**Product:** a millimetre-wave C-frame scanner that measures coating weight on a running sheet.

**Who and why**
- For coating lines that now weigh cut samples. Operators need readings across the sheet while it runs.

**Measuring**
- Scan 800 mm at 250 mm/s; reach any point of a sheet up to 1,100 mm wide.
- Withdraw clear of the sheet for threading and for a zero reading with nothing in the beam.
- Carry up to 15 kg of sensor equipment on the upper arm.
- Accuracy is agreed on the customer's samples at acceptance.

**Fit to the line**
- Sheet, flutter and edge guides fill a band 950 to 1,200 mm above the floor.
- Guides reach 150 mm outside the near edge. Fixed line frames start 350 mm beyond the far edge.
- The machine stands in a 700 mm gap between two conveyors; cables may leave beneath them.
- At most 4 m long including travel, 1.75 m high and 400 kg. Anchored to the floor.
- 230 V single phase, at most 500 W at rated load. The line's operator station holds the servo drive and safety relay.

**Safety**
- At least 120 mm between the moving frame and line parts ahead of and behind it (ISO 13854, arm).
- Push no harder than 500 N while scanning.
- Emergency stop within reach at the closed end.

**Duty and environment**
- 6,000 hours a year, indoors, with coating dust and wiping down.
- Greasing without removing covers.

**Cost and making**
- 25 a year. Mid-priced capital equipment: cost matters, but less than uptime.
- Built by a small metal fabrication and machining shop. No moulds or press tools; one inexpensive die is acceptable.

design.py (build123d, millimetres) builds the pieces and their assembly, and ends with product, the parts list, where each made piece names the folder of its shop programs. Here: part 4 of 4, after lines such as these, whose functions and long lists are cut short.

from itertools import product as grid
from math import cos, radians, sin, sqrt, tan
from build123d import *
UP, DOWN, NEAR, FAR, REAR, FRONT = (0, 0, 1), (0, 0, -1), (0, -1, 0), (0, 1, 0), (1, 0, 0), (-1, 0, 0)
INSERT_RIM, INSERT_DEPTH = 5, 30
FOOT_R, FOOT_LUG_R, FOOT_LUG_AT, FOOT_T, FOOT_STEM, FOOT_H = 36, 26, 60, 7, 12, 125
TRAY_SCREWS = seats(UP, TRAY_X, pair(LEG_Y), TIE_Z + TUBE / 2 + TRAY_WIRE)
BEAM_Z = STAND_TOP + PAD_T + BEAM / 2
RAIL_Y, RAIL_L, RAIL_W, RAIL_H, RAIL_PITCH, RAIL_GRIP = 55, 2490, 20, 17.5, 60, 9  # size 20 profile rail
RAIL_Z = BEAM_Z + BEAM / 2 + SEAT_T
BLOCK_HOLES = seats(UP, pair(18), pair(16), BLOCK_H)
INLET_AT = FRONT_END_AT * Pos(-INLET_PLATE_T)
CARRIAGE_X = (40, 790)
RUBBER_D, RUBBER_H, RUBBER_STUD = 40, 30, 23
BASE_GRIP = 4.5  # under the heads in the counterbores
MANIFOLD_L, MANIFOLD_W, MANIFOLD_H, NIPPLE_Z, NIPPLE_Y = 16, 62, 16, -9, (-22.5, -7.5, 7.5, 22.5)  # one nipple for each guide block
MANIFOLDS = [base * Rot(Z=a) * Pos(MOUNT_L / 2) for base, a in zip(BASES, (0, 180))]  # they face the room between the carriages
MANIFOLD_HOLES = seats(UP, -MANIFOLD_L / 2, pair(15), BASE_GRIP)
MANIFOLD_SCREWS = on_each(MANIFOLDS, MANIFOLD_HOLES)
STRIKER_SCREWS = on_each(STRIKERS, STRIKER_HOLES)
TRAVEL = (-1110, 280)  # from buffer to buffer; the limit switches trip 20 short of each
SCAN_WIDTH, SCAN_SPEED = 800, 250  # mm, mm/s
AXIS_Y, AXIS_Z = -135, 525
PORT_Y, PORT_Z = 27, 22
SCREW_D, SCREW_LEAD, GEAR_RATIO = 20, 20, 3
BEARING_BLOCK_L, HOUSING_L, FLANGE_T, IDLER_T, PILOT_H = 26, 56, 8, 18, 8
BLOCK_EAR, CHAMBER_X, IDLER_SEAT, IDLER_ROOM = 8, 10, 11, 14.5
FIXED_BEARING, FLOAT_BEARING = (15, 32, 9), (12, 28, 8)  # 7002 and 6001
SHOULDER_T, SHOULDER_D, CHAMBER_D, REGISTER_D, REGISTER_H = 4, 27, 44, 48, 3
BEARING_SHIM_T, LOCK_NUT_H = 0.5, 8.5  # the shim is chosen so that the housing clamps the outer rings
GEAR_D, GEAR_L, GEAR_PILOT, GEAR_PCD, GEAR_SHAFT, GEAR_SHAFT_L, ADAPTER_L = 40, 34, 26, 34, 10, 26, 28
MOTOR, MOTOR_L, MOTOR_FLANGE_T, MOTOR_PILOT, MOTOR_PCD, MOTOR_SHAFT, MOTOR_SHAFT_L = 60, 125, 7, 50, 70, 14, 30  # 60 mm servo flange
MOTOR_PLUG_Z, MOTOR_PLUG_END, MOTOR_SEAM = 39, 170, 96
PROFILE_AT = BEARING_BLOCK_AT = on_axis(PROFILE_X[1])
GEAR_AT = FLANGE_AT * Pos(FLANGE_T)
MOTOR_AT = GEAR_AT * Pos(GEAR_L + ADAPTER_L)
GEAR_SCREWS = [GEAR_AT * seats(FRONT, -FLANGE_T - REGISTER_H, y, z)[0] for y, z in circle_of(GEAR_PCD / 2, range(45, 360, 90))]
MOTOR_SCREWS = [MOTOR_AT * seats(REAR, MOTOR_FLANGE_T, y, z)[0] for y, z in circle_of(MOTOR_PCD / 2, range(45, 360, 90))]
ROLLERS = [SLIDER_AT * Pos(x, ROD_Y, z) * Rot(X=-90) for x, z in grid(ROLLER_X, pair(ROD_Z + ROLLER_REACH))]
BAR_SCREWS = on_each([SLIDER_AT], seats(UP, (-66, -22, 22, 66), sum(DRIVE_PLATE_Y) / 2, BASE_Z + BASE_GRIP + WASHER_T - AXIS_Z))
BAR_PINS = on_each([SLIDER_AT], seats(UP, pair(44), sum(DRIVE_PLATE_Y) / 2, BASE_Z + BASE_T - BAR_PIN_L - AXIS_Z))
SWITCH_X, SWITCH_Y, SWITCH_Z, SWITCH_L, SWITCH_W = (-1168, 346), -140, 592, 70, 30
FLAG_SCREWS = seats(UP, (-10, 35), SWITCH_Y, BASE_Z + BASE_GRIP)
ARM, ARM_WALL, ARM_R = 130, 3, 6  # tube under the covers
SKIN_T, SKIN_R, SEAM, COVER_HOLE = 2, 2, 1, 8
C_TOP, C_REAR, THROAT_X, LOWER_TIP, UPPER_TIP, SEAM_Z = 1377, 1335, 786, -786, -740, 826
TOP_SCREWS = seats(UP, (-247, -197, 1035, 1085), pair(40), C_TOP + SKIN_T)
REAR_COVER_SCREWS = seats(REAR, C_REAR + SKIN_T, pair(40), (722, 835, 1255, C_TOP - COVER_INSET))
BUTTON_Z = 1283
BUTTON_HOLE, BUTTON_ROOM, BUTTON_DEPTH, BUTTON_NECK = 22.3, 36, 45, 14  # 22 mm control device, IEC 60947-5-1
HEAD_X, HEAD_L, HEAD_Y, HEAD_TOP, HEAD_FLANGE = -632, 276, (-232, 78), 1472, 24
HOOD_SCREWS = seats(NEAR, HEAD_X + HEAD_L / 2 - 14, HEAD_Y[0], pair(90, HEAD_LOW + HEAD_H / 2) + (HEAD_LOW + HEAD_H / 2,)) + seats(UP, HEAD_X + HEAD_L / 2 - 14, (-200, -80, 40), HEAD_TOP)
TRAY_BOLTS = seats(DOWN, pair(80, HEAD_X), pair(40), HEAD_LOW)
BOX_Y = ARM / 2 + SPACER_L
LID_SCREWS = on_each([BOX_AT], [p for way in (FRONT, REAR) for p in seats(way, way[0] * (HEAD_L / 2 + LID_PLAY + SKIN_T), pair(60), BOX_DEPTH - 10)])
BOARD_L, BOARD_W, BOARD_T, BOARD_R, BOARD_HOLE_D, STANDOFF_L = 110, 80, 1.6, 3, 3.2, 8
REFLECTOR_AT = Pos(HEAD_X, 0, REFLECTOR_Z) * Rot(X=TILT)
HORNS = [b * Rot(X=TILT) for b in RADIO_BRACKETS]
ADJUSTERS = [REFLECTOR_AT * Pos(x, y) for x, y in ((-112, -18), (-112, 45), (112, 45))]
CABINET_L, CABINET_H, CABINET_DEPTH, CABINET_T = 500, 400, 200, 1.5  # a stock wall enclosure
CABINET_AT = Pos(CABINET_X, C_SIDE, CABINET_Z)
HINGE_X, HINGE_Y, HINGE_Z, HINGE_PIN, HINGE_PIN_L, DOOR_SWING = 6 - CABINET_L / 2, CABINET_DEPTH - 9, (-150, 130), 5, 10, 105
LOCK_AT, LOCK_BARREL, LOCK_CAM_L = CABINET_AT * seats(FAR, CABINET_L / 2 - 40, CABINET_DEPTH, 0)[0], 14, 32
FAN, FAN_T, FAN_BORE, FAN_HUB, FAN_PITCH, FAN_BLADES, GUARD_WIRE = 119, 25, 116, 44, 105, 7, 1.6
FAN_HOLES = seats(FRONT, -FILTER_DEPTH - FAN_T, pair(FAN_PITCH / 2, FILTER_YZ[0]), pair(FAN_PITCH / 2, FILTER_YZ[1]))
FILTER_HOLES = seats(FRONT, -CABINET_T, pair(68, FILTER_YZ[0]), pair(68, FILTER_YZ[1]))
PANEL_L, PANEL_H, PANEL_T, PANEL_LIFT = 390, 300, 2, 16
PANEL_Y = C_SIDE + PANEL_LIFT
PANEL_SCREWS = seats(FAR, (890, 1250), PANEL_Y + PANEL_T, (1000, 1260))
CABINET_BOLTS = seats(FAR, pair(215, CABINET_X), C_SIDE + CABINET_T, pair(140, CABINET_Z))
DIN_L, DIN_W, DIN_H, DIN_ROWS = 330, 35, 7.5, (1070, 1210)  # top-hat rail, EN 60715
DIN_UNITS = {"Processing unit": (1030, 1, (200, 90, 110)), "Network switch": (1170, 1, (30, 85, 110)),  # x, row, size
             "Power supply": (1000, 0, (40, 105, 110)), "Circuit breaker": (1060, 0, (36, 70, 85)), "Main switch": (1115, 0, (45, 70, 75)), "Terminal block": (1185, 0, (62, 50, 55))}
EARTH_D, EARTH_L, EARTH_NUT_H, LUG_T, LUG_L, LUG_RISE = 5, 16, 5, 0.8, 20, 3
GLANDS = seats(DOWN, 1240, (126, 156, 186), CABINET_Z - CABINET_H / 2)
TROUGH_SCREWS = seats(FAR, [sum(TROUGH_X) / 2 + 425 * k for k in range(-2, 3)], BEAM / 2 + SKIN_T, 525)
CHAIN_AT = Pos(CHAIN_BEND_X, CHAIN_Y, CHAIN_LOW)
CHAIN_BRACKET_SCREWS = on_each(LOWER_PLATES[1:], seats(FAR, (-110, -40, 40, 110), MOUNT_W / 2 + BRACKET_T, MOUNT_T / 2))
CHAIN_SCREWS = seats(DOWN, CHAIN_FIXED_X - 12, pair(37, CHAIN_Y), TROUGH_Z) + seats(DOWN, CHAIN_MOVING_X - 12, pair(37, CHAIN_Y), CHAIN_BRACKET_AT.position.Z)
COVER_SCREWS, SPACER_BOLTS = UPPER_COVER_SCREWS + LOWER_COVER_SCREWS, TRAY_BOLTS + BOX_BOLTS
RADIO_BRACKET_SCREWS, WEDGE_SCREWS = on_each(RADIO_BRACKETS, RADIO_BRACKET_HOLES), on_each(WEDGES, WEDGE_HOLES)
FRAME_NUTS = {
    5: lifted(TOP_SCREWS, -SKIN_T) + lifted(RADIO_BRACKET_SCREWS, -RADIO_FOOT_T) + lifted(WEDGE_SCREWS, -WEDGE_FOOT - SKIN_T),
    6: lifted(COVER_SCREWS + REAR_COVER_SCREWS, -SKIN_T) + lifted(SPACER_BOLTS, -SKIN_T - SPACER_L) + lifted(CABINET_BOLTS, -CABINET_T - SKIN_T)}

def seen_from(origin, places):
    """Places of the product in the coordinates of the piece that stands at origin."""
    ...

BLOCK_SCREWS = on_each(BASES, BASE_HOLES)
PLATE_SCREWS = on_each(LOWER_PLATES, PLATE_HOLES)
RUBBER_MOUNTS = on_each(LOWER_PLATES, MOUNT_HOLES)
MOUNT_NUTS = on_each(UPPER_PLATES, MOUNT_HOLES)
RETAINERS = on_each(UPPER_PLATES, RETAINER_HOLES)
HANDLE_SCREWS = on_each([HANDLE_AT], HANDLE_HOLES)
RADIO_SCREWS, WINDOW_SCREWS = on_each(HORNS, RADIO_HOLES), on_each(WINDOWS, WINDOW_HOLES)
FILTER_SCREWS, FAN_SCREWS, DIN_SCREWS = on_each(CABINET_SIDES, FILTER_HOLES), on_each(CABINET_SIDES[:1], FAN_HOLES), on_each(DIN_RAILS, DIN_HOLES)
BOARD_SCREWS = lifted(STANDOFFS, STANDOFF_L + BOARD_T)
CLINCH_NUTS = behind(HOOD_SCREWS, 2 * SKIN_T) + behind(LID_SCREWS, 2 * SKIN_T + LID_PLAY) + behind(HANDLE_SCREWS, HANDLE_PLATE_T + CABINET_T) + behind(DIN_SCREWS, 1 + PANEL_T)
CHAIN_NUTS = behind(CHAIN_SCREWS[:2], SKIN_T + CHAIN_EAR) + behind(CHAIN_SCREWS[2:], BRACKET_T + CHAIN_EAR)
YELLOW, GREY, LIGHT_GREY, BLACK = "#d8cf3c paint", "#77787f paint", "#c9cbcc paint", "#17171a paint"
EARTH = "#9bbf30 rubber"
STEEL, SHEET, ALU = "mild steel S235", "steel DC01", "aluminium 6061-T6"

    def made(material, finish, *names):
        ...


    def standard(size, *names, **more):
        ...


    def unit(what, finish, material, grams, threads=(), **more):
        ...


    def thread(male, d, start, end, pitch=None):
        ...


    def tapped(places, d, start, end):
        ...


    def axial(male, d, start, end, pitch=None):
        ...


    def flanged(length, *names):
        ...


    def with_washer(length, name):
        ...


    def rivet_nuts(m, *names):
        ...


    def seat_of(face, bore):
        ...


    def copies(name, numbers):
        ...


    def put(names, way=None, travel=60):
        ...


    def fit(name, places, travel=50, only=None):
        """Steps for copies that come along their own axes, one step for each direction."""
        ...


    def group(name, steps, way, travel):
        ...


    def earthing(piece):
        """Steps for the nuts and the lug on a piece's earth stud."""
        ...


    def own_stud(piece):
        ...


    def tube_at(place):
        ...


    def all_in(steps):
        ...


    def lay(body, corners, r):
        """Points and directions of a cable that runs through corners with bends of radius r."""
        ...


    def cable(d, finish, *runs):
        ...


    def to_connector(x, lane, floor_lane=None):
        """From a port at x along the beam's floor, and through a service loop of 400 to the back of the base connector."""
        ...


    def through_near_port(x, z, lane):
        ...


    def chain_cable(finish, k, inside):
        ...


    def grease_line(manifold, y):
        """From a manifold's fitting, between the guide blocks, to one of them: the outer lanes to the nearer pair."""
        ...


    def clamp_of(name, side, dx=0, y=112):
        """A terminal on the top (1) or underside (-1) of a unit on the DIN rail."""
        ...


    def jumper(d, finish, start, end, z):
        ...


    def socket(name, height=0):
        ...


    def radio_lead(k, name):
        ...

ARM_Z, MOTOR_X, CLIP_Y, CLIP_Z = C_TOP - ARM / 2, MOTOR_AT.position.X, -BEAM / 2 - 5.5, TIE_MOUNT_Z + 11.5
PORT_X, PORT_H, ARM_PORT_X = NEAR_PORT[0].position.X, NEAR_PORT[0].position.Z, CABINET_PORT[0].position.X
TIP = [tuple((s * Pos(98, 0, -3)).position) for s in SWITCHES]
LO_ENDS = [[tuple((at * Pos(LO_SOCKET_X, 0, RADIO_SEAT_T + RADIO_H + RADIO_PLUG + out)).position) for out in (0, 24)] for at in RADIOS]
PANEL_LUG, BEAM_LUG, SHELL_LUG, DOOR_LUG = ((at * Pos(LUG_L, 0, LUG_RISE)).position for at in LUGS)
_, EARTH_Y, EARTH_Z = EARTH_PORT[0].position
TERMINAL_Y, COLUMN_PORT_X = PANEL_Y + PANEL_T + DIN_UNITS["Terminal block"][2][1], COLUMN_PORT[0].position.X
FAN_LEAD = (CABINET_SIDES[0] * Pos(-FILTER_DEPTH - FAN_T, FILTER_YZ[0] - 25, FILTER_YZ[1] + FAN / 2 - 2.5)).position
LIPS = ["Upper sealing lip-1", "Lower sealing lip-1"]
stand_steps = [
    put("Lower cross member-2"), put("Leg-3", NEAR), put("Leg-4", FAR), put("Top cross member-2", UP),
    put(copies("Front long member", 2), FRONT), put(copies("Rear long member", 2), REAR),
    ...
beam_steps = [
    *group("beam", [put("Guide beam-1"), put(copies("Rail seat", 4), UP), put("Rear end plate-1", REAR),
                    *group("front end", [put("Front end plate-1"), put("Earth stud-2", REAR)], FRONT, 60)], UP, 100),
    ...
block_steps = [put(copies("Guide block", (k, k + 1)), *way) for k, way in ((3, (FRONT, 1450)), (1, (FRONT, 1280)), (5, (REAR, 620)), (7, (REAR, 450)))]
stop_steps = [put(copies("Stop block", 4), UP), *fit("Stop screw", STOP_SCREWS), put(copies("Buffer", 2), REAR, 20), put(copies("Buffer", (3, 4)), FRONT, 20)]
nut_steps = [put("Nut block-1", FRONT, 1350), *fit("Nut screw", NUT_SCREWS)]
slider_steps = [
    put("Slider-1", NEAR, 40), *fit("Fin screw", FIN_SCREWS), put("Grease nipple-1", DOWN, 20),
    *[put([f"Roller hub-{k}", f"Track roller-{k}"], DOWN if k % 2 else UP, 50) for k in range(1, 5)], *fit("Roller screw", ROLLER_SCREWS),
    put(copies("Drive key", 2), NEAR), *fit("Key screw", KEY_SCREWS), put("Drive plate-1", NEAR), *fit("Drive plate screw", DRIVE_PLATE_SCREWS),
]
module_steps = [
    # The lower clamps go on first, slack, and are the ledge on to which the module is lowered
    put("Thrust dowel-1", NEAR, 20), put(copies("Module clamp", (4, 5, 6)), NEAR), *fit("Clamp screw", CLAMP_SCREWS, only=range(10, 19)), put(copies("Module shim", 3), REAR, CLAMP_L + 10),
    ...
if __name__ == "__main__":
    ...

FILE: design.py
    carriage_steps = [
        *group("front base", [put("Front carriage base-1"), put(["Switch flag-1", "Grease manifold-1"], DOWN), *fit("Flag screw", FLAG_SCREWS), *fit("Manifold screw", MANIFOLD_SCREWS, only=(1, 2))], UP, 60),
        *group("rear base", [put("Rear carriage base-1"), put("Grease manifold-2", DOWN), *fit("Manifold screw", MANIFOLD_SCREWS, only=(3, 4))], UP, 60),
        *fit("Block screw", BLOCK_SCREWS), put("Drive bar-1", NEAR), *fit("Drive bar washer", BAR_SCREWS), *fit("Drive bar screw", BAR_SCREWS), *fit("Drive bar pin", BAR_PINS),
        put("Striker-1", FRONT), put("Striker-2", REAR), *fit("Striker screw", STRIKER_SCREWS),
        put(copies("Lower mount plate", 2), UP), *fit("Plate screw", PLATE_SCREWS), *fit("Rubber mount", RUBBER_MOUNTS),
    ]
    frame_steps = [
        *group("C", [put("Lower arm-1"), put("Rear column-1", REAR), put("Front column-1", UP), put("Upper arm-1", UP), put(copies("Gusset", 4), NEAR, 100),
                     put(copies("Arm end cap", 2), FRONT), put("Arm end cap-4", UP), put(["Arm end cap-3", *copies("Upper mount plate", 2)], DOWN)], UP, 80),
        *fit("Mount nut", MOUNT_NUTS), *fit("Retaining bolt, thread lock", RETAINERS, 70),
        *fit("Small rivet nut", FRAME_NUTS[5], 20), *fit("Large rivet nut", FRAME_NUTS[6], 20), put(copies("Arm grommet", 3), FAR),
        put("Near lower cover-1", UP, 150), put("Far lower cover-1", UP, 150), put("Near upper cover-1", NEAR, 100), put("Far upper cover-1", FAR, 100),
        *fit("Cover screw", COVER_SCREWS), *fit("Top screw", TOP_SCREWS),
        *group("rear cover", [put("Rear cover-1"), put(["Emergency stop button-1", "Emergency stop knob-1"], REAR), put("Button nut-1", FRONT)], REAR, 80), *fit("Rear cover screw", REAR_COVER_SCREWS),
    ]
    head_steps = [
        *group("tray", [put("Head tray-1"), put("Tray side-1", FAR), put(copies("Spacer", 4), UP), *fit("Clinch nut", CLINCH_NUTS, 15, range(1, 7)), put("Arm collar-1", FRONT, 20),
                        put(copies("Antenna window", 2), UP), put(copies("Window ring", 2), UP), *fit("Window screw, thread lock", WINDOW_SCREWS)], FRONT, 300),
        *fit("Spacer screw", SPACER_BOLTS, only=range(1, 5)),
        *[s for k, name in ((1, "Transmitter"), (2, "Receiver")) for axis in [Plane(HORNS[k - 1]).z_dir] for s in group(name.lower(), [
            put(f"Radio bracket-{k}"), put(f"Horn-{k}", -axis), put(f"Lens-{k}", -axis), put(f"{name}-1", axis), *fit("Radio screw", RADIO_SCREWS, only=range(4 * k - 3, 4 * k + 1))], UP, 200)],
        *fit("Radio bracket screw, thread lock", RADIO_BRACKET_SCREWS, 200),
        *group("electronics box", [put("Electronics box-1"), put(copies("Spacer", range(5, 9)), NEAR), put(copies("Standoff", 4), NEAR, 20), *fit("Clinch nut", CLINCH_NUTS, 15, range(7, 11)),
                                   put(copies("Box grommet", 2), FAR, 20), put("Head gasket-1", NEAR, 30)], FAR, 60),
        *fit("Spacer screw", SPACER_BOLTS, only=range(5, 9)), put("Head board-1", FAR, 170), *fit("Board screw", BOARD_SCREWS),
        *group("lid", [put("Electronics lid-1"), put("Lid gasket-1", NEAR, 40)], FAR, 60), *fit("Lid screw, thread lock", LID_SCREWS),
        *group("hood", [put("Head hood-1"), put("Hood end-1", FRONT)], UP, 260), *fit("Hood screw, thread lock", HOOD_SCREWS),
        put(["Front wedge-1", "Rear wedge-1"], UP), *fit("Wedge screw", WEDGE_SCREWS), *fit("Reflector spring", ADJUSTERS),
        put("Reflector-1", Plane(REFLECTOR_AT).z_dir), *fit("Adjusting screw, thread lock", ADJUSTERS),
    ]
    bracket_steps = [{"put": ["Chain bracket-1"], "path": [[0, 0, -50], [0, 150, 0]]}, *fit("Chain bracket screw", CHAIN_BRACKET_SCREWS),
                     *fit("Chain screw", CHAIN_SCREWS, 30, (3, 4)), *fit("Chain nut", CHAIN_NUTS, 15, (3, 4))]
    chain_steps = [put("Chain trough-1", FAR), *fit("Trough screw", TROUGH_SCREWS), put(["Chain fixed run-1", "Chain loop-1", "Chain moving run-1"], UP, 250),
                   *fit("Chain screw", CHAIN_SCREWS, only=(1, 2)), *fit("Chain nut", CHAIN_NUTS, 15, (1, 2))]
    cabinet_steps = [
        *group("cabinet", [put("Cabinet shell-1"), *earthing("Cabinet shell"), *fit("Cable gland", GLANDS), put(copies("Gland nut", 3), UP, 20),
                           *group("filter fan", [put("Filter grille-1"), put("Cabinet fan-1", FRONT), put("Fan guard-1", FRONT), *fit("Fan screw", FAN_SCREWS)], REAR, 70),
                           put("Filter grille-2", FRONT),
                           *[{"put": copies("Filter screw", range(k, k + 4)), "path": [[x, 0, 0], [0, 200, 0]]} for k, x in ((1, -80), (5, 80))]], FAR, 60),
        *fit("Cabinet screw", CABINET_BOLTS, 220),
        *group("panel", [put("Mounting panel-1"), *fit("Clinch nut", CLINCH_NUTS, 15, range(13, 17)), put("Earth stud-1", NEAR), *earthing("Mounting panel"),
                         put(copies("DIN rail", 2), FAR), *fit("DIN rail screw", DIN_SCREWS), *[put(f"{n}-1", FRONT, DIN_L + 20) for n in reversed(DIN_UNITS)]], FAR, 200),
        *fit("Panel screw", PANEL_SCREWS, 220),
    ]
    door_steps = [
        {"group": "door", "steps": [put(["Cabinet door-1", "Door lock-1"]), put("Door gasket-1", NEAR, 30), *fit("Clinch nut", CLINCH_NUTS, 15, (11, 12)), *earthing("Cabinet door")]},
        {"put": ["@door"], "path": [[0, 0, HINGE_PIN_L + 1], [-12, 0, 0], [0, 60, 0]]}, put("Switch handle-1", FAR), *fit("Handle screw", HANDLE_SCREWS),
    ]

    BALL_SCREW, GEARHEAD = "ball screw 20 x 20 with flanged nut and machined ends", "planetary gearbox size 40, 3:1, with a clamp hub"
    CHAIN, STOP_BUTTON = "energy chain 60 x 28, R 75, with end brackets and strain relief", "emergency stop button 22 mm, latching, two NC contacts, 24 V 3 A"
    SERVO = "AC servo motor 60 mm 230 V 400 W 1.27 N m 3000 rpm with absolute encoder"
    ROLLER, LIP = "sealed track roller LFR 5201-10 with eccentric bush", "polyurethane sealing lip 0.8 x 13 with bead foot, by the metre"
    DOOR = "door of the stock enclosure 500 x 400, with foamed gasket, quarter-turn lock and earth stud"
    lock_thread = SHOULDER_T + 2 * FIXED_BEARING[2]
    product = {
        "name": "C-frame scanner for coating weight, millimetre-wave, on a linear axis",
        "yearly": 25,
        "pieces": {
            **made(STEEL, GREY, "Leg", "Top cross member", "Lower cross member", "Front long member", "Rear long member", "Beam pad", "Guide beam", "Rail seat", "Front end plate", "Rear end plate", "Connector plate"),
            **made(STEEL, YELLOW, "Lower arm", "Upper arm", "Front column", "Rear column", "Gusset", "Arm end cap", "Lower mount plate", "Upper mount plate", "Spacer"),
            **made(SHEET, YELLOW, "Near upper cover", "Far upper cover", "Near lower cover", "Far lower cover", "Rear cover", "Head tray", "Tray side", "Head hood", "Hood end", "Electronics box", "Electronics lid"),
            **made(SHEET, GREY, "Chain trough"),
            **made(STEEL, BLACK, "Switch bracket", "Chain bracket"),
            **made(STEEL, "blackened steel", "Switch flag", "Striker"),
            **made("stainless steel 304", "stainless steel", "Drive key", "Module shim", "Window ring"),
            **made("galvanised steel DX51D", "zinc steel", "Mounting panel"),
            **made(ALU, "#17171a anodised", "Stop block", "Module clamp", "Bearing block", "Coupling housing", "Gearhead flange", "Idler plate", "Slider", "Drive plate", "Rear carriage base"),
            **made(ALU, "#55565a anodised", "Front carriage base", "Drive bar", "Nut block"),
            **made(ALU, "aluminium", "Horn", "Radio bracket"),
            **made(ALU, YELLOW, "Reflector", "Front wedge", "Rear wedge"),
            **made("aluminium 6063-T6", "aluminium", "Module profile"),
            **made("TPU", "#b5442c plastic", "Nut buffer"),
            **made("foam", "black foam", "Head gasket", "Lid gasket", "Arm collar"),
            **made("PTFE", "white plastic", "Antenna window"),
            **made("PS", "clear", "Lens"),
            **made("rubber NBR", "black rubber", "Buffer"),
            **made("spring steel", "steel", "Reflector spring"),
            **made("FR4", "green plastic", "Head board"),
            **standard("ISO4762 M3x6", "Board screw"),
            **standard("ISO4762 M3x40", "Radio screw"),
            **standard("ISO4762 M4x12", "Manifold screw"),
            **standard("ISO4762 M4x20", "Key screw"),
            **standard("ISO4762 M4x35", "Switch screw", "Fan screw"),
            **standard("ISO4762 M5x10", "Block screw"),
            **standard("ISO4762 M5x12", "Flag screw"),
            **standard("ISO4762 M5x16", "Motor screw", "Fin screw", "Striker screw"),
            **standard("ISO4762 M5x20", "Rail screw", "Bearing block screw", "Idler screw", "Flange screw", "Wedge screw"),
            **standard("ISO4762 M5x25", "Radio bracket screw, thread lock"),
            **standard("ISO4762 M5x30", "Clamp screw", "Housing screw"),
            **standard("ISO4762 M5x35", "Stop screw"),
            **standard("ISO4762 M5x40", "Drive bar screw"),
            **standard("ISO4762 M6x20", "Nut screw"),
            **standard("ISO4762 M6x30", "Spacer screw"),
            **standard("ISO4762 M8x35", "Roller screw"),
            **standard("shoulder screw ISO 7379, 6 x 12, M5", "Drive plate screw", material="alloy steel 42CrMo4", threads=[axial(True, 5, -12, -21.5)]),
            **standard("ISO7089 M5", "Drive bar washer"),
            **standard("ISO7380 M4x8", "Clip screw", "Connector screw", "Hood screw, thread lock", "Window screw, thread lock", "Lid screw, thread lock", "Filter screw", "DIN rail screw"),
            **standard("ISO7380 M4x16", "Gearhead screw", "Handle screw"),
            **standard("ISO7380 M5x10", "Switch bracket screw", "Panel screw", "Connector plate screw"),
            **standard("ISO7380 M5x12", "Chain bracket screw"),
            **standard("ISO7380 M5x16", "Top screw", "Chain screw"),
            **flanged(10, "Trough screw"),
            **flanged(16, "Cover screw", "Rear cover screw"),
            **flanged(20, "Tray screw", "Cabinet screw"),
            **standard("ISO10642 M4x25", "Adjusting screw, thread lock", finish=YELLOW),
            **standard("ISO10642 M6x20", "Plate screw"),
            **with_washer(16, "Beam bolt"),
            **with_washer(50, "Retaining bolt, thread lock"),
            **rivet_nuts(5, "Small rivet nut"),
            **rivet_nuts(6, "Large rivet nut", "Tray rivet nut"),
            **standard("serrated flange nut ISO 4161, M8", "Mount nut", material="cold-heading steel C10C", threads=[axial(False, 8, 0, 8)]),
            **standard("serrated flange nut ISO 4161, M5", "Earth nut", "Chain nut", material="cold-heading steel C10C", threads=[axial(False, 5, 0, EARTH_NUT_H)]),
            **standard("slotted spring pin ISO 8752, 8 x 12", "Thrust dowel", finish="blackened steel", material="spring steel"),
            **standard("slotted spring pin ISO 8752, 4 x 40", "Drive bar pin", finish="blackened steel", material="spring steel"),
            **standard("grease nipple DIN 71412 A, M6", "Grease nipple", material="free-cutting steel 11SMnPb30", threads=[axial(True, 6, 0, -5.5)]),
            **standard("parallel key DIN 6885 A, 3 x 3 x 10", "Shaft key", finish="steel", material="steel C45"),
            **standard("bearing shim 27 x 32 x 0.5", "Bearing shim", finish="steel", material="spring steel"),
            **standard("STUD M5x16", "Earth stud"),
            **standard("ISO4035 M12", "Foot lock nut"),
            **standard("CLINCH M4", "Clinch nut"),
            **standard("STANDOFF M3x8", "Standoff"),
            **standard("BEARING 6001", "Floating bearing inner ring", "Floating bearing outer ring"),
            "Fixed bearing inner ring": unit("angular contact ball bearing 7002, 15 x 32 x 9, sealed", "steel", "bearing steel 100Cr6", 11),
            "Fixed bearing outer ring": unit("angular contact ball bearing 7002, 15 x 32 x 9, sealed", "steel", "bearing steel 100Cr6", 22),
            "Circlip": unit("circlip DIN 471, 12 x 1", "blackened steel", "spring steel", 1, flexible=True),
            "Bearing lock nut": unit("self-locking slotted nut GUK M15 x 1", "zinc steel", "steel C45", 16, [axial(False, 15, 0, LOCK_NUT_H, 1)]),
            "Coupling": unit("backlash-free jaw coupling size 14 with clamp hubs, keyed bores 10, 12.5 N m", "aluminium", ALU, 50),
            "Housing plug": unit("blanking plug for a hole of 12", "black rubber", "rubber EPDM", 1),
            "Ball screw": unit(BALL_SCREW, "steel", "hardened shaft steel", 3700, [thread(True, 15, (lock_thread, 0, 0), (lock_thread + 10, 0, 0), 1)]),
            "Ball nut": unit(BALL_SCREW, "steel", "bearing steel 100Cr6", 400),
            "Gearhead case": unit(GEARHEAD, "aluminium", ALU, 330, tapped(seen_from(GEAR_AT, GEAR_SCREWS), 4, FLANGE_T + REGISTER_H, 17) + tapped(seen_from(GEAR_AT, MOTOR_SCREWS), 5, MOTOR_FLANGE_T, 18)),
            "Gearhead output": unit(GEARHEAD, "steel", "alloy steel 42CrMo4", 80),
            "Gearhead input": unit(GEARHEAD, "steel", "alloy steel 42CrMo4", 90),
            "Servo stator": unit(SERVO, "#202328 paint", ALU, 1000),
            "Servo rotor": unit(SERVO, "steel", "steel C45", 400),
            "Upper sealing lip": unit(LIP, "black rubber", "TPU", 35),
            "Lower sealing lip": unit(LIP, "black rubber", "TPU", 35),
            "Track roller": unit(ROLLER, "steel", "bearing steel 100Cr6", 50),
            "Roller hub": unit(ROLLER, "steel", "bearing steel 100Cr6", 40),
            "Grease manifold": unit("greasing block with four nipples DIN 71412 and push-in fittings for tube 4", "zinc steel", STEEL, 120, tapped(MANIFOLD_HOLES, 4, BASE_GRIP, BASE_GRIP + MANIFOLD_H)),
            "Guide rod": unit("hardened and ground shaft 10 h6", "chrome", "hardened shaft steel", 1000),
            "Profile rail": unit("profile rail size 20, HGR20", "chrome", "hardened shaft steel", 5500),
            "Guide block": unit("profile rail guide block size 20, HGH20CA, light preload, with a push-in grease fitting", "blackened steel", "bearing steel 100Cr6", 300, tapped(BLOCK_HOLES, 5, 0, 6.5)),
            "Rubber mount": unit("rubber-metal mount 40 x 30, 70 Shore A, with two studs M8 x 23, one cut to 9", "black rubber", "rubber NR", 85, [axial(True, 8, 0, -9), axial(True, 8, RUBBER_H, RUBBER_H + RUBBER_STUD)]),
            "Tube insert": unit("ribbed threaded insert for tube 50 x 3, with steel M12 bush", "black plastic", "PA6-GF30", 70, [axial(False, 12, -INSERT_RIM, INSERT_DEPTH)]),
            "Levelling foot": unit("levelling foot M12 with anchor lug", "stainless steel", "stainless steel 304", 450, [axial(True, 12, 30, FOOT_H)]),
            "Floor anchor": unit("wedge anchor M10 with nut and washer", "zinc steel", "bolt steel 23MnB4", 25),
            "Mesh tray": unit("wire mesh cable tray 60 x 50 with hold-down clips", "blackened steel", STEEL, 800),
            "Limit switch": unit("inductive limit switch 24 V, range 8, normally closed", "black plastic", "PBT-GF30", 110),
            "Cable clip": unit("screw-on cable clip", "black plastic", "PA6", 2),
            "Beam grommet": unit("grommet for a hole of 32 in a wall of 6", "black rubber", "rubber EPDM", 5),
            "Arm grommet": unit("grommet for a hole of 32 in a wall of 3", "black rubber", "rubber EPDM", 4),
            "Box grommet": unit("grommet for a hole of 32 in a wall of 2", "black rubber", "rubber EPDM", 4),
            "Earth grommet": unit("grommet for a hole of 8 in a wall of 4", "black rubber", "rubber EPDM", 1),
            "Vent plug": unit("breather grommet for a hole of 20 in a wall of 4", "dark grey rubber", "rubber EPDM", 3),
            "Base connector": unit("heavy-duty modular connector 16 B in a bulkhead housing, keyed, 400 V 16 A, with PE and grip frame", GREY, "aluminium A380", 320),
            "Chain fixed run": unit(CHAIN, "black plastic", "PA6-GF30", 250),
            "Chain loop": unit(CHAIN, "black plastic", "PA6-GF30", 550),
            "Chain moving run": unit(CHAIN, "black plastic", "PA6-GF30", 250),
            "Emergency stop button": unit(STOP_BUTTON, "black plastic", "PA6", 45, [axial(True, 22, 0, -12, 1.5)]),
            "Emergency stop knob": unit(STOP_BUTTON, "#a3261f plastic", "PA6", 15),
            "Button nut": unit("ring nut M22 x 1.5", "black plastic", "PA6", 3, [axial(False, 22, 0, 6, 1.5)]),
            "Transmitter": unit("millimetre-wave transmitter module 122 GHz with crystal-locked synthesiser and LO output, 5 V 1.5 W", "aluminium", ALU, 180),

            "Receiver": unit("millimetre-wave receiver module 122 GHz with LO input and I and Q outputs, 5 V 1.5 W", "aluminium", ALU, 180),
            "Cabinet shell": unit("stock wall enclosure 500 x 400 x 200, sheet steel, with cut-outs", LIGHT_GREY, SHEET, 6800,
                                  [own_stud("Cabinet shell"), *tapped(seen_from(CABINET_AT, PANEL_SCREWS), 5, PANEL_T, PANEL_T + 12)]),
            "Cabinet door": unit(DOOR, LIGHT_GREY, SHEET, 2700, [own_stud("Cabinet door")]),
            "Door gasket": unit(DOOR, "black foam", "foam", 25),
            "Door lock": unit(DOOR, "chrome", "zinc", 45),
            "Main switch": unit("two-pole main switch 230 V 16 A with PE terminal, two auxiliary contacts and a door-coupling shaft, on a rail clip", "light grey plastic", "PA6 V0", 180),
            "Switch handle": unit("door-coupling rotary handle, padlockable", "black plastic", "PA6", 70),
            "Cabinet fan": unit("axial fan 120 x 25, 24 V 4 W", "black plastic", "PBT-GF30 V0", 160),
            "Fan guard": unit("wire finger guard for a fan of 120", "chrome", STEEL, 35),
            "Filter grille": unit("louvred filter grille 148 mm with mat and brass inserts", "light grey plastic", "ABS V0", 170,
                                  tapped(FILTER_HOLES, 4, CABINET_T, 10) + tapped(FAN_HOLES, 4, FAN_T, FAN_T + 11)),
            "DIN rail": unit("top-hat rail EN 60715, 35 x 7.5", "zinc steel", "galvanised steel DX51D", 110),
            "Processing unit": unit("fanless DIN-rail computer 24 V 25 W with RS-485 and Ethernet, on a rail clip", "dark grey paint", ALU, 1800),
            "Network switch": unit("DIN-rail Ethernet switch 24 V 3 W, on a rail clip", "dark grey paint", ALU, 300),
            "Power supply": unit("DIN-rail power supply 230 V to 24 V 5 A 120 W, on a rail clip", "aluminium", ALU, 600),
            "Circuit breaker": unit("two-pole circuit breaker 230 V 4 A, on a rail clip", "light grey plastic", "PA6 V0", 220),
            "Earth lug": unit("crimp ring lug M5, 1.5 mm2", "tin", "copper", 1),
            "Terminal block": unit("DIN-rail terminal block, ten ways with PE, 2.5 mm2, on a rail clip", "grey plastic", "PA6 V0", 120),
            "Cable gland": unit("cable gland M16 x 1.5", "grey plastic", "PA6", 8, [axial(True, 16, 0, -8, 1.5)]),
            "Gland nut": unit("gland lock nut M16 x 1.5", "grey plastic", "PA6", 2, [axial(False, 16, 0, 5, 1.5)]),
        },
        "bodies": {
            "stand": ["Guide beam-1"],
            "frame": ["Ball nut-1", "Chain moving run-1",
                      *[n for n in all_in(block_steps + nut_steps + slider_steps + carriage_steps + frame_steps + head_steps + bracket_steps + cabinet_steps) if not n.startswith("Track roller")]],
            **{f"roller {k}": [f"Track roller-{k}"] for k in range(1, 5)},
            "door": [n for n in all_in(door_steps) if n != "Door lock-1"],
            "door lock": ["Door lock-1"],
            "screw": ["Ball screw-1", *copies("Fixed bearing inner ring", 2), "Floating bearing inner ring-1", "Circlip-1", "Bearing lock nut-1", "Shaft key-1", "Coupling-1", "Gearhead output-1"],
            "rotor": ["Servo rotor-1", "Gearhead input-1"],
            "chain loop": ["Chain loop-1"],
        },
        "joins": [
            # MIG welds on stand, beam and C, dressed flush under the covers; TIG stitches on spacers, tray and hood
            *[[f"Leg-{k}", f"{member} cross member-{(k + 1) // 2}", "weld"] for k in range(1, 7) for member in ("Top", "Lower")],
            *[[f"{member} long member-{k}", f"Leg-{k + first + end}", "weld"] for member, first in (("Front", 0), ("Rear", 2)) for k in (1, 2) for end in (0, 2)],
            *[[f"Beam pad-{k}", f"Top cross member-{k}", "weld"] for k in (1, 2, 3)],
            *[[n, "Guide beam-1", "weld"] for n in (*copies("Rail seat", 4), "Front end plate-1", "Rear end plate-1")],
            *[[column, arm, "weld"] for column in ("Front column-1", "Rear column-1") for arm in ("Lower arm-1", "Upper arm-1")],
            *[[f"Gusset-{k}", n, "weld"] for k, column, arm in ((1, "Front", "Lower"), (2, "Front", "Upper"), (3, "Rear", "Upper"), (4, "Rear", "Lower")) for n in (f"{column} column-1", f"{arm} arm-1")],
            *[[f"Arm end cap-{k}", f"{tube}-1", "weld"] for k, tube in enumerate(("Lower arm", "Upper arm", "Rear column", "Rear column"), 1)],
            *[[n, "Lower arm-1", "weld"] for n in copies("Upper mount plate", 2)],
            *[[f"Spacer-{k}", "Head tray-1" if k <= len(TRAY_BOLTS) else "Electronics box-1", "weld"] for k in range(1, len(SPACER_BOLTS) + 1)],
            ["Hood end-1", "Head hood-1", "weld"], ["Tray side-1", "Head tray-1", "weld"],
            *[[f"Tube insert-{k}", f"Leg-{k}", "press"] for k in range(1, 7)], ["Thrust dowel-1", "Guide beam-1", "press"],
            ["Shaft key-1", "Ball screw-1", "press"], *[[n, "Coupling housing-1", "press"] for n in copies("Housing plug", 2)],
            *[[n, "Module profile-1", "crimp"] for n in copies("Guide rod", 2)], ["Nut buffer-1", "Idler plate-1", "press"], ["Nut buffer-2", "Bearing block-1", "press"],
            *[[n, piece, "press"] for n in copies("Drive bar pin", 2) for piece in ("Front carriage base-1", "Drive bar-1", "Drive plate-1")],
            ["Head gasket-1", "Electronics box-1", "glue"], ["Lid gasket-1", "Electronics lid-1", "glue"], ["Arm collar-1", "Head tray-1", "glue"], ["Door gasket-1", "Cabinet door-1", "glue"],
            *[[f"Buffer-{k}", f"Stop block-{k}", "glue"] for k in range(1, 5)], *[[f"Lens-{k}", f"Horn-{k}", "glue"] for k in (1, 2)],
            *[[f"{size} rivet nut-{k}", tube_at(at), "stake"] for size, m in (("Small", 5), ("Large", 6)) for k, at in enumerate(FRAME_NUTS[m], 1)],
            *[[f"Tray rivet nut-{k}", f"Front long member-{k}", "stake"] for k in (1, 2)],
            *[[f"Clinch nut-{k}", n, "press"] for k, n in enumerate(["Head tray-1"] * 6 + ["Electronics box-1"] * 4 + ["Cabinet door-1"] * 2 + ["Mounting panel-1"] * 4, 1)],
            *[[n, "Electronics box-1", "press"] for n in copies("Standoff", 4)], ["Earth stud-1", "Mounting panel-1", "press"], ["Earth stud-2", "Front end plate-1", "press"],
            ["Coupling-1", "Ball screw-1", "clamp"], ["Coupling-1", "Gearhead output-1", "clamp"], ["Gearhead input-1", "Servo rotor-1", "clamp"],
            *[[f"{n}-1", f"DIN rail-{row + 1}", "clamp"] for n, (_, row, _) in DIN_UNITS.items()],
        ],
        "joints": [
            {"name": "traverse", "type": "slide", "on": "stand", "moves": "frame", "at": [CARRIAGE_X[0], 0, RAIL_Z + RAIL_H], "axis": list(REAR), "range": list(TRAVEL)},
            {"name": "ball screw", "type": "hinge", "on": "stand", "moves": "screw", "at": list(BEARING_BLOCK_AT.position), "axis": list(REAR)},
            {"name": "motor", "type": "hinge", "on": "stand", "moves": "rotor", "at": list(MOTOR_AT.position), "axis": list(REAR)},
            {"name": "chain roll", "type": "slide", "on": "stand", "moves": "chain loop", "at": list(CHAIN_AT.position), "axis": list(REAR), "range": [end / 2 for end in TRAVEL]},
            *[{"name": f"roller {k}", "type": "hinge", "on": "frame", "moves": f"roller {k}", "at": list(at.position), "axis": list(FAR)} for k, at in enumerate(ROLLERS, 1)],
            {"name": "door", "type": "hinge", "on": "frame", "moves": "door", "at": list((CABINET_AT * Pos(HINGE_X, HINGE_Y)).position), "axis": list(UP), "range": [0, DOOR_SWING],
             "after": {"door lock": 90}, "holds_by": "hand"},
            {"name": "door lock", "type": "hinge", "on": "door", "moves": "door lock", "at": list(LOCK_AT.position), "axis": list(FAR), "range": [0, 90], "holds_by": ["Door lock-1", "Cabinet door-1"]},
        ],
        "couples": [
            {"follows": "ball screw", "drive": "traverse", "ratio": -360 / SCREW_LEAD, "between": ["Ball screw-1", "Ball nut-1"], "unit": True},
            {"follows": "motor", "drive": "ball screw", "ratio": GEAR_RATIO, "between": ["Gearhead input-1", "Gearhead output-1"], "unit": True},
            *[{"follows": f"roller {k}", "drive": "traverse", "between": [f"Track roller-{k}", f"Guide rod-{2 - k % 2}"], "friction": True} for k in range(1, 5)],
            # The chain is pulled round its bend by its own links and has no teeth
            {"follows": "chain roll", "drive": "traverse", "ratio": 0.5, "between": ["Chain loop-1", "Chain moving run-1"]},
        ],
        "stops": [{"joint": "traverse", "at": end, "between": [moving, fixed]} for end, meeting in zip(TRAVEL, (("Striker-1", "Buffer-1", "Nut buffer-1"), ("Striker-2", "Buffer-3", "Nut buffer-2")))
                  for moving, fixed in (meeting[:2], ("Ball nut-1", meeting[2]))],
        "bends": [[n, fin] for n in LIPS for fin in ("Nut block-1", *copies("Fin screw", 2))],
        # 1.27 N m rated and 3.8 N m peak, through 3:1 and a lead of 20, at 85 % in all
        "drives": [{"joint": "traverse", "by": ["Servo stator-1", "Servo rotor-1"], "rated": 1000, "peak": 3000, "speed": SCAN_SPEED, "brake": False}],
        "tools": [{"on": "Upper arm-1", "at": [HEAD_X, -ARM / 2, ARM_Z], "payload_kg": 15}],
        # Rails and circuits. The servo drive and the safety relay are in the operator station, beyond the base connector.
        #   Motor: 3 x 230 V, 2.8 A rated, 8.4 A peak, 4G1.5 (orange) from the servo drive. Encoder: 5 V 0.2 A and data, to the same drive.
        #   Limit switches: 24 V 20 mA from the drive, each to one of its limit inputs.
        #   Mains: 230 V 0.6 A, 3G1.5 through the chain to the main switch, then the breaker and the 24 V 5 A supply. The terminals carry only PE and 24 V.
        #   PE: from the main switch to the terminals, then to the supply and to a stud each on panel, cabinet and door; from the base connector to a stud on the beam.
        #   Ethernet: readings out, and the drive's position in.
        #   24 V: processing unit 1.1 A, network switch 0.15 A, fan 0.2 A, head board 0.2 A (with RS-485 in the head cable).
        #   5 V 0.6 A from the head board: transmitter (with the line that keys its output stage) and receiver (with I and Q).
        #   LO: the transmitter's synthesiser is the only source. A phase-stable coax takes its 15.25 GHz to the receiver, and both multiply it by 8,
        #   so that I and Q are steady voltages that give the phase of the path.
        #   Stop button: two NC channels at 24 V, in series with the main switch's auxiliary contacts, through terminals and chain to the safety relay,
        #   which also takes the line's guard. The drive brakes (SS1, 10 mm from full speed), its torque is then cut (STO), and it is reset by hand,
        #   after a loss of supply too. In scanning the drive limits its thrust to 400 N.
        "cables": [
            cable(9, "#e2662a rubber", lay("stand", [(MOTOR_X + MOTOR_PLUG_END, AXIS_Y - 2, AXIS_Z + MOTOR_PLUG_Z), (PORT_X + 2, AXIS_Y - 2, PORT_H + 7),
                                                     (PORT_X + 2, -54, PORT_H + 7), (PORT_X - 70, -54, PORT_H + 7), *to_connector(PORT_X - 70, -36, -62)], 28)),
            cable(6, "black rubber", lay("stand", [(MOTOR_X + MOTOR_L + 4, AXIS_Y + 15, PORT_H), (PORT_X - 8, AXIS_Y + 15, PORT_H - 2), *through_near_port(PORT_X - 8, PORT_H - 2, -6)], 22)),
            cable(5, "grey rubber", lay("stand", [TIP[1], (470, SWITCH_Y, TIP[1][2]), (500, -100, 580), (575, -96, 580), (575, -104, CLIP_Z), (790, -104, CLIP_Z), (PORT_X + 5, -115, 520),
                                                  (PORT_X + 5, -115, PORT_H - 7), *through_near_port(PORT_X + 5, PORT_H - 7, -14)], 16)),
            cable(5, "grey rubber", lay("stand", [TIP[0], (-1048, SWITCH_Y, TIP[0][2]), (-1048, -104, TIP[0][2]), (-1200, -104, TIP[0][2]), (-1200, CLIP_Y, CLIP_Z), (780, CLIP_Y, CLIP_Z),
                                                  (PORT_X - 2, -112, 525), (PORT_X - 2, -112, PORT_H - 8), *through_near_port(PORT_X - 2, PORT_H - 8, -22)], 16)),
            chain_cable("grey rubber", 0, [(DIN_UNITS["Terminal block"][0] + 22, 112, 1015), clamp_of("Terminal block", -1, 22)]),
            chain_cable("green rubber", 1, [(1240, 215, 1080), (1240, 215, 1190), (1170, 215, 1190), (1170, PANEL_Y + PANEL_T + 85, 1190)]),
            chain_cable("black rubber", 2, [(DIN_UNITS["Main switch"][0] - 10, 130, 990), clamp_of("Main switch", -1, -10, 130)]),
            jumper(5, "black rubber", clamp_of("Main switch", 1, -10), clamp_of("Circuit breaker", 1), 1135),
            jumper(4, "grey rubber", clamp_of("Main switch", 1, 15), clamp_of("Terminal block", 1, -20), 1130),
            jumper(4, EARTH, clamp_of("Main switch", -1, 15), clamp_of("Terminal block", -1, -15), 1012),
            jumper(5, "black rubber", clamp_of("Circuit breaker", -1), clamp_of("Power supply", -1), 990),
            jumper(4, "blue rubber", clamp_of("Power supply", 1, -12), clamp_of("Processing unit", -1, -70), 1140),
            jumper(4, "blue rubber", clamp_of("Power supply", 1, 0, 130), clamp_of("Network switch", -1, 0, 130), 1140),
            cable(4, "blue rubber", lay("frame", [clamp_of("Power supply", 1, 12, FAN_LEAD.Y), (DIN_UNITS["Power supply"][0] + 12, FAN_LEAD.Y, FAN_LEAD.Z), tuple(FAN_LEAD)], 14)),
            cable(5, "green rubber", lay("frame", [(1170, PANEL_Y + PANEL_T + 85, 1230), (1170, 205, 1230), (1100, 205, 1230), (1100, PANEL_Y + PANEL_T + 90, 1230)], 18)),
            cable(4, EARTH, lay("frame", [clamp_of("Terminal block", 1, -5), (1180, 112, PANEL_LUG.Z), (1205, PANEL_LUG.Y, PANEL_LUG.Z), tuple(PANEL_LUG)], 14)),
            cable(4, EARTH, lay("frame", [(1180, TERMINAL_Y, 1070), (1180, SHELL_LUG.Y, 1070), (1180, SHELL_LUG.Y, SHELL_LUG.Z), tuple(SHELL_LUG)], 14)),
            # The door's earth lead crosses at the hinges, in a slack loop
            cable(4, EARTH, lay("frame", [(1200, TERMINAL_Y, 1078), (1200, 225, 1078), (1200, 225, 985), (870, 225, 985), (870, 225, 1150)], 30),
                  lay("door", [(DOOR_LUG.X, DOOR_LUG.Y, 1150), tuple(DOOR_LUG)], 30)),
            jumper(4, EARTH, clamp_of("Terminal block", -1, -27, 98), clamp_of("Power supply", -1, 12, 98), 998),
            cable(4, EARTH, lay("stand", [(INLET_AT.position.X + 14, EARTH_Y, BEAM_Z + 10), (INLET_AT.position.X + 35, EARTH_Y, BEAM_Z + 10), (INLET_AT.position.X + 35, EARTH_Y, EARTH_Z),
                                          (BEAM_LUG.X - 18, EARTH_Y, EARTH_Z), (BEAM_LUG.X, EARTH_Y, BEAM_LUG.Z), tuple(BEAM_LUG)], 13)),
            cable(6, "grey rubber", lay("frame", [clamp_of("Terminal block", 1, 15, 120), (1200, 120, ARM_Z), (COLUMN_PORT_X, 120, ARM_Z), (COLUMN_PORT_X, 40, ARM_Z),
                                                  (COLUMN_PORT_X, 0, BUTTON_Z), (C_REAR + SKIN_T - BUTTON_DEPTH, 0, BUTTON_Z)], 20)),
            cable(7, "black rubber", lay("frame", [clamp_of("Processing unit", 1, -30, 125), (ARM_PORT_X, 125, ARM_Z), (ARM_PORT_X, 0, ARM_Z), (800, 0, C_TOP - ARM + 8), (-400, 0, C_TOP - ARM + 8),
                                                   (HEAD_X, 0, ARM_Z), (HEAD_X, 170, ARM_Z), socket("host", 170 - BOX_Y - STANDOFF_L - BOARD_T), socket("host")], 28)),
            radio_lead(0, "transmitter"), radio_lead(1, "receiver"),
            cable(4, "blue plastic", lay("frame", [*LO_ENDS[0], *LO_ENDS[1][::-1]], 15)),
            *[grease_line(manifold, y) for manifold in MANIFOLDS for y in NIPPLE_Y],
        ],
        "order": [*stand_steps, *beam_steps, *block_steps, *stop_steps, *module_steps, *carriage_steps, *frame_steps, *head_steps, *chain_steps, *bracket_steps, *cabinet_steps, *door_steps,
                  put("Mesh tray-1", NEAR, 1100), *fit("Tray screw", TRAY_SCREWS), put(copies("Floor anchor", 6), UP, 25)],
        "show": [{"move": {"traverse": x}, "seconds": SCAN_WIDTH / SCAN_SPEED, "steady": True} for x in (-SCAN_WIDTH, 0)],
        "tolerances": {
            "Bearing block": seat_of((0, PORT_Y + 8, 0), (BEARING_BLOCK_L / 2, FIXED_BEARING[1] / 2, 0)),
            "Idler plate": seat_of((0, PORT_Y + 8, 0), (-IDLER_SEAT / 2, FLOAT_BEARING[1] / 2, 0)),
            "Coupling housing": seat_of((0, PORT_Y + 8, 0), (HOUSING_L - REGISTER_H / 2, REGISTER_D / 2, 0)),
            "Gearhead flange": seat_of((0, PORT_Y + 8, 0), (FLANGE_T / 2, GEAR_PILOT / 2, 0)),
        },
        "stands": False,  # anchored to the floor
        "mounted": copies("Levelling foot", 6) + copies("Floor anchor", 6),
        "spec": {"grams": 345000, "volts": 230, "watts": 500},
    }
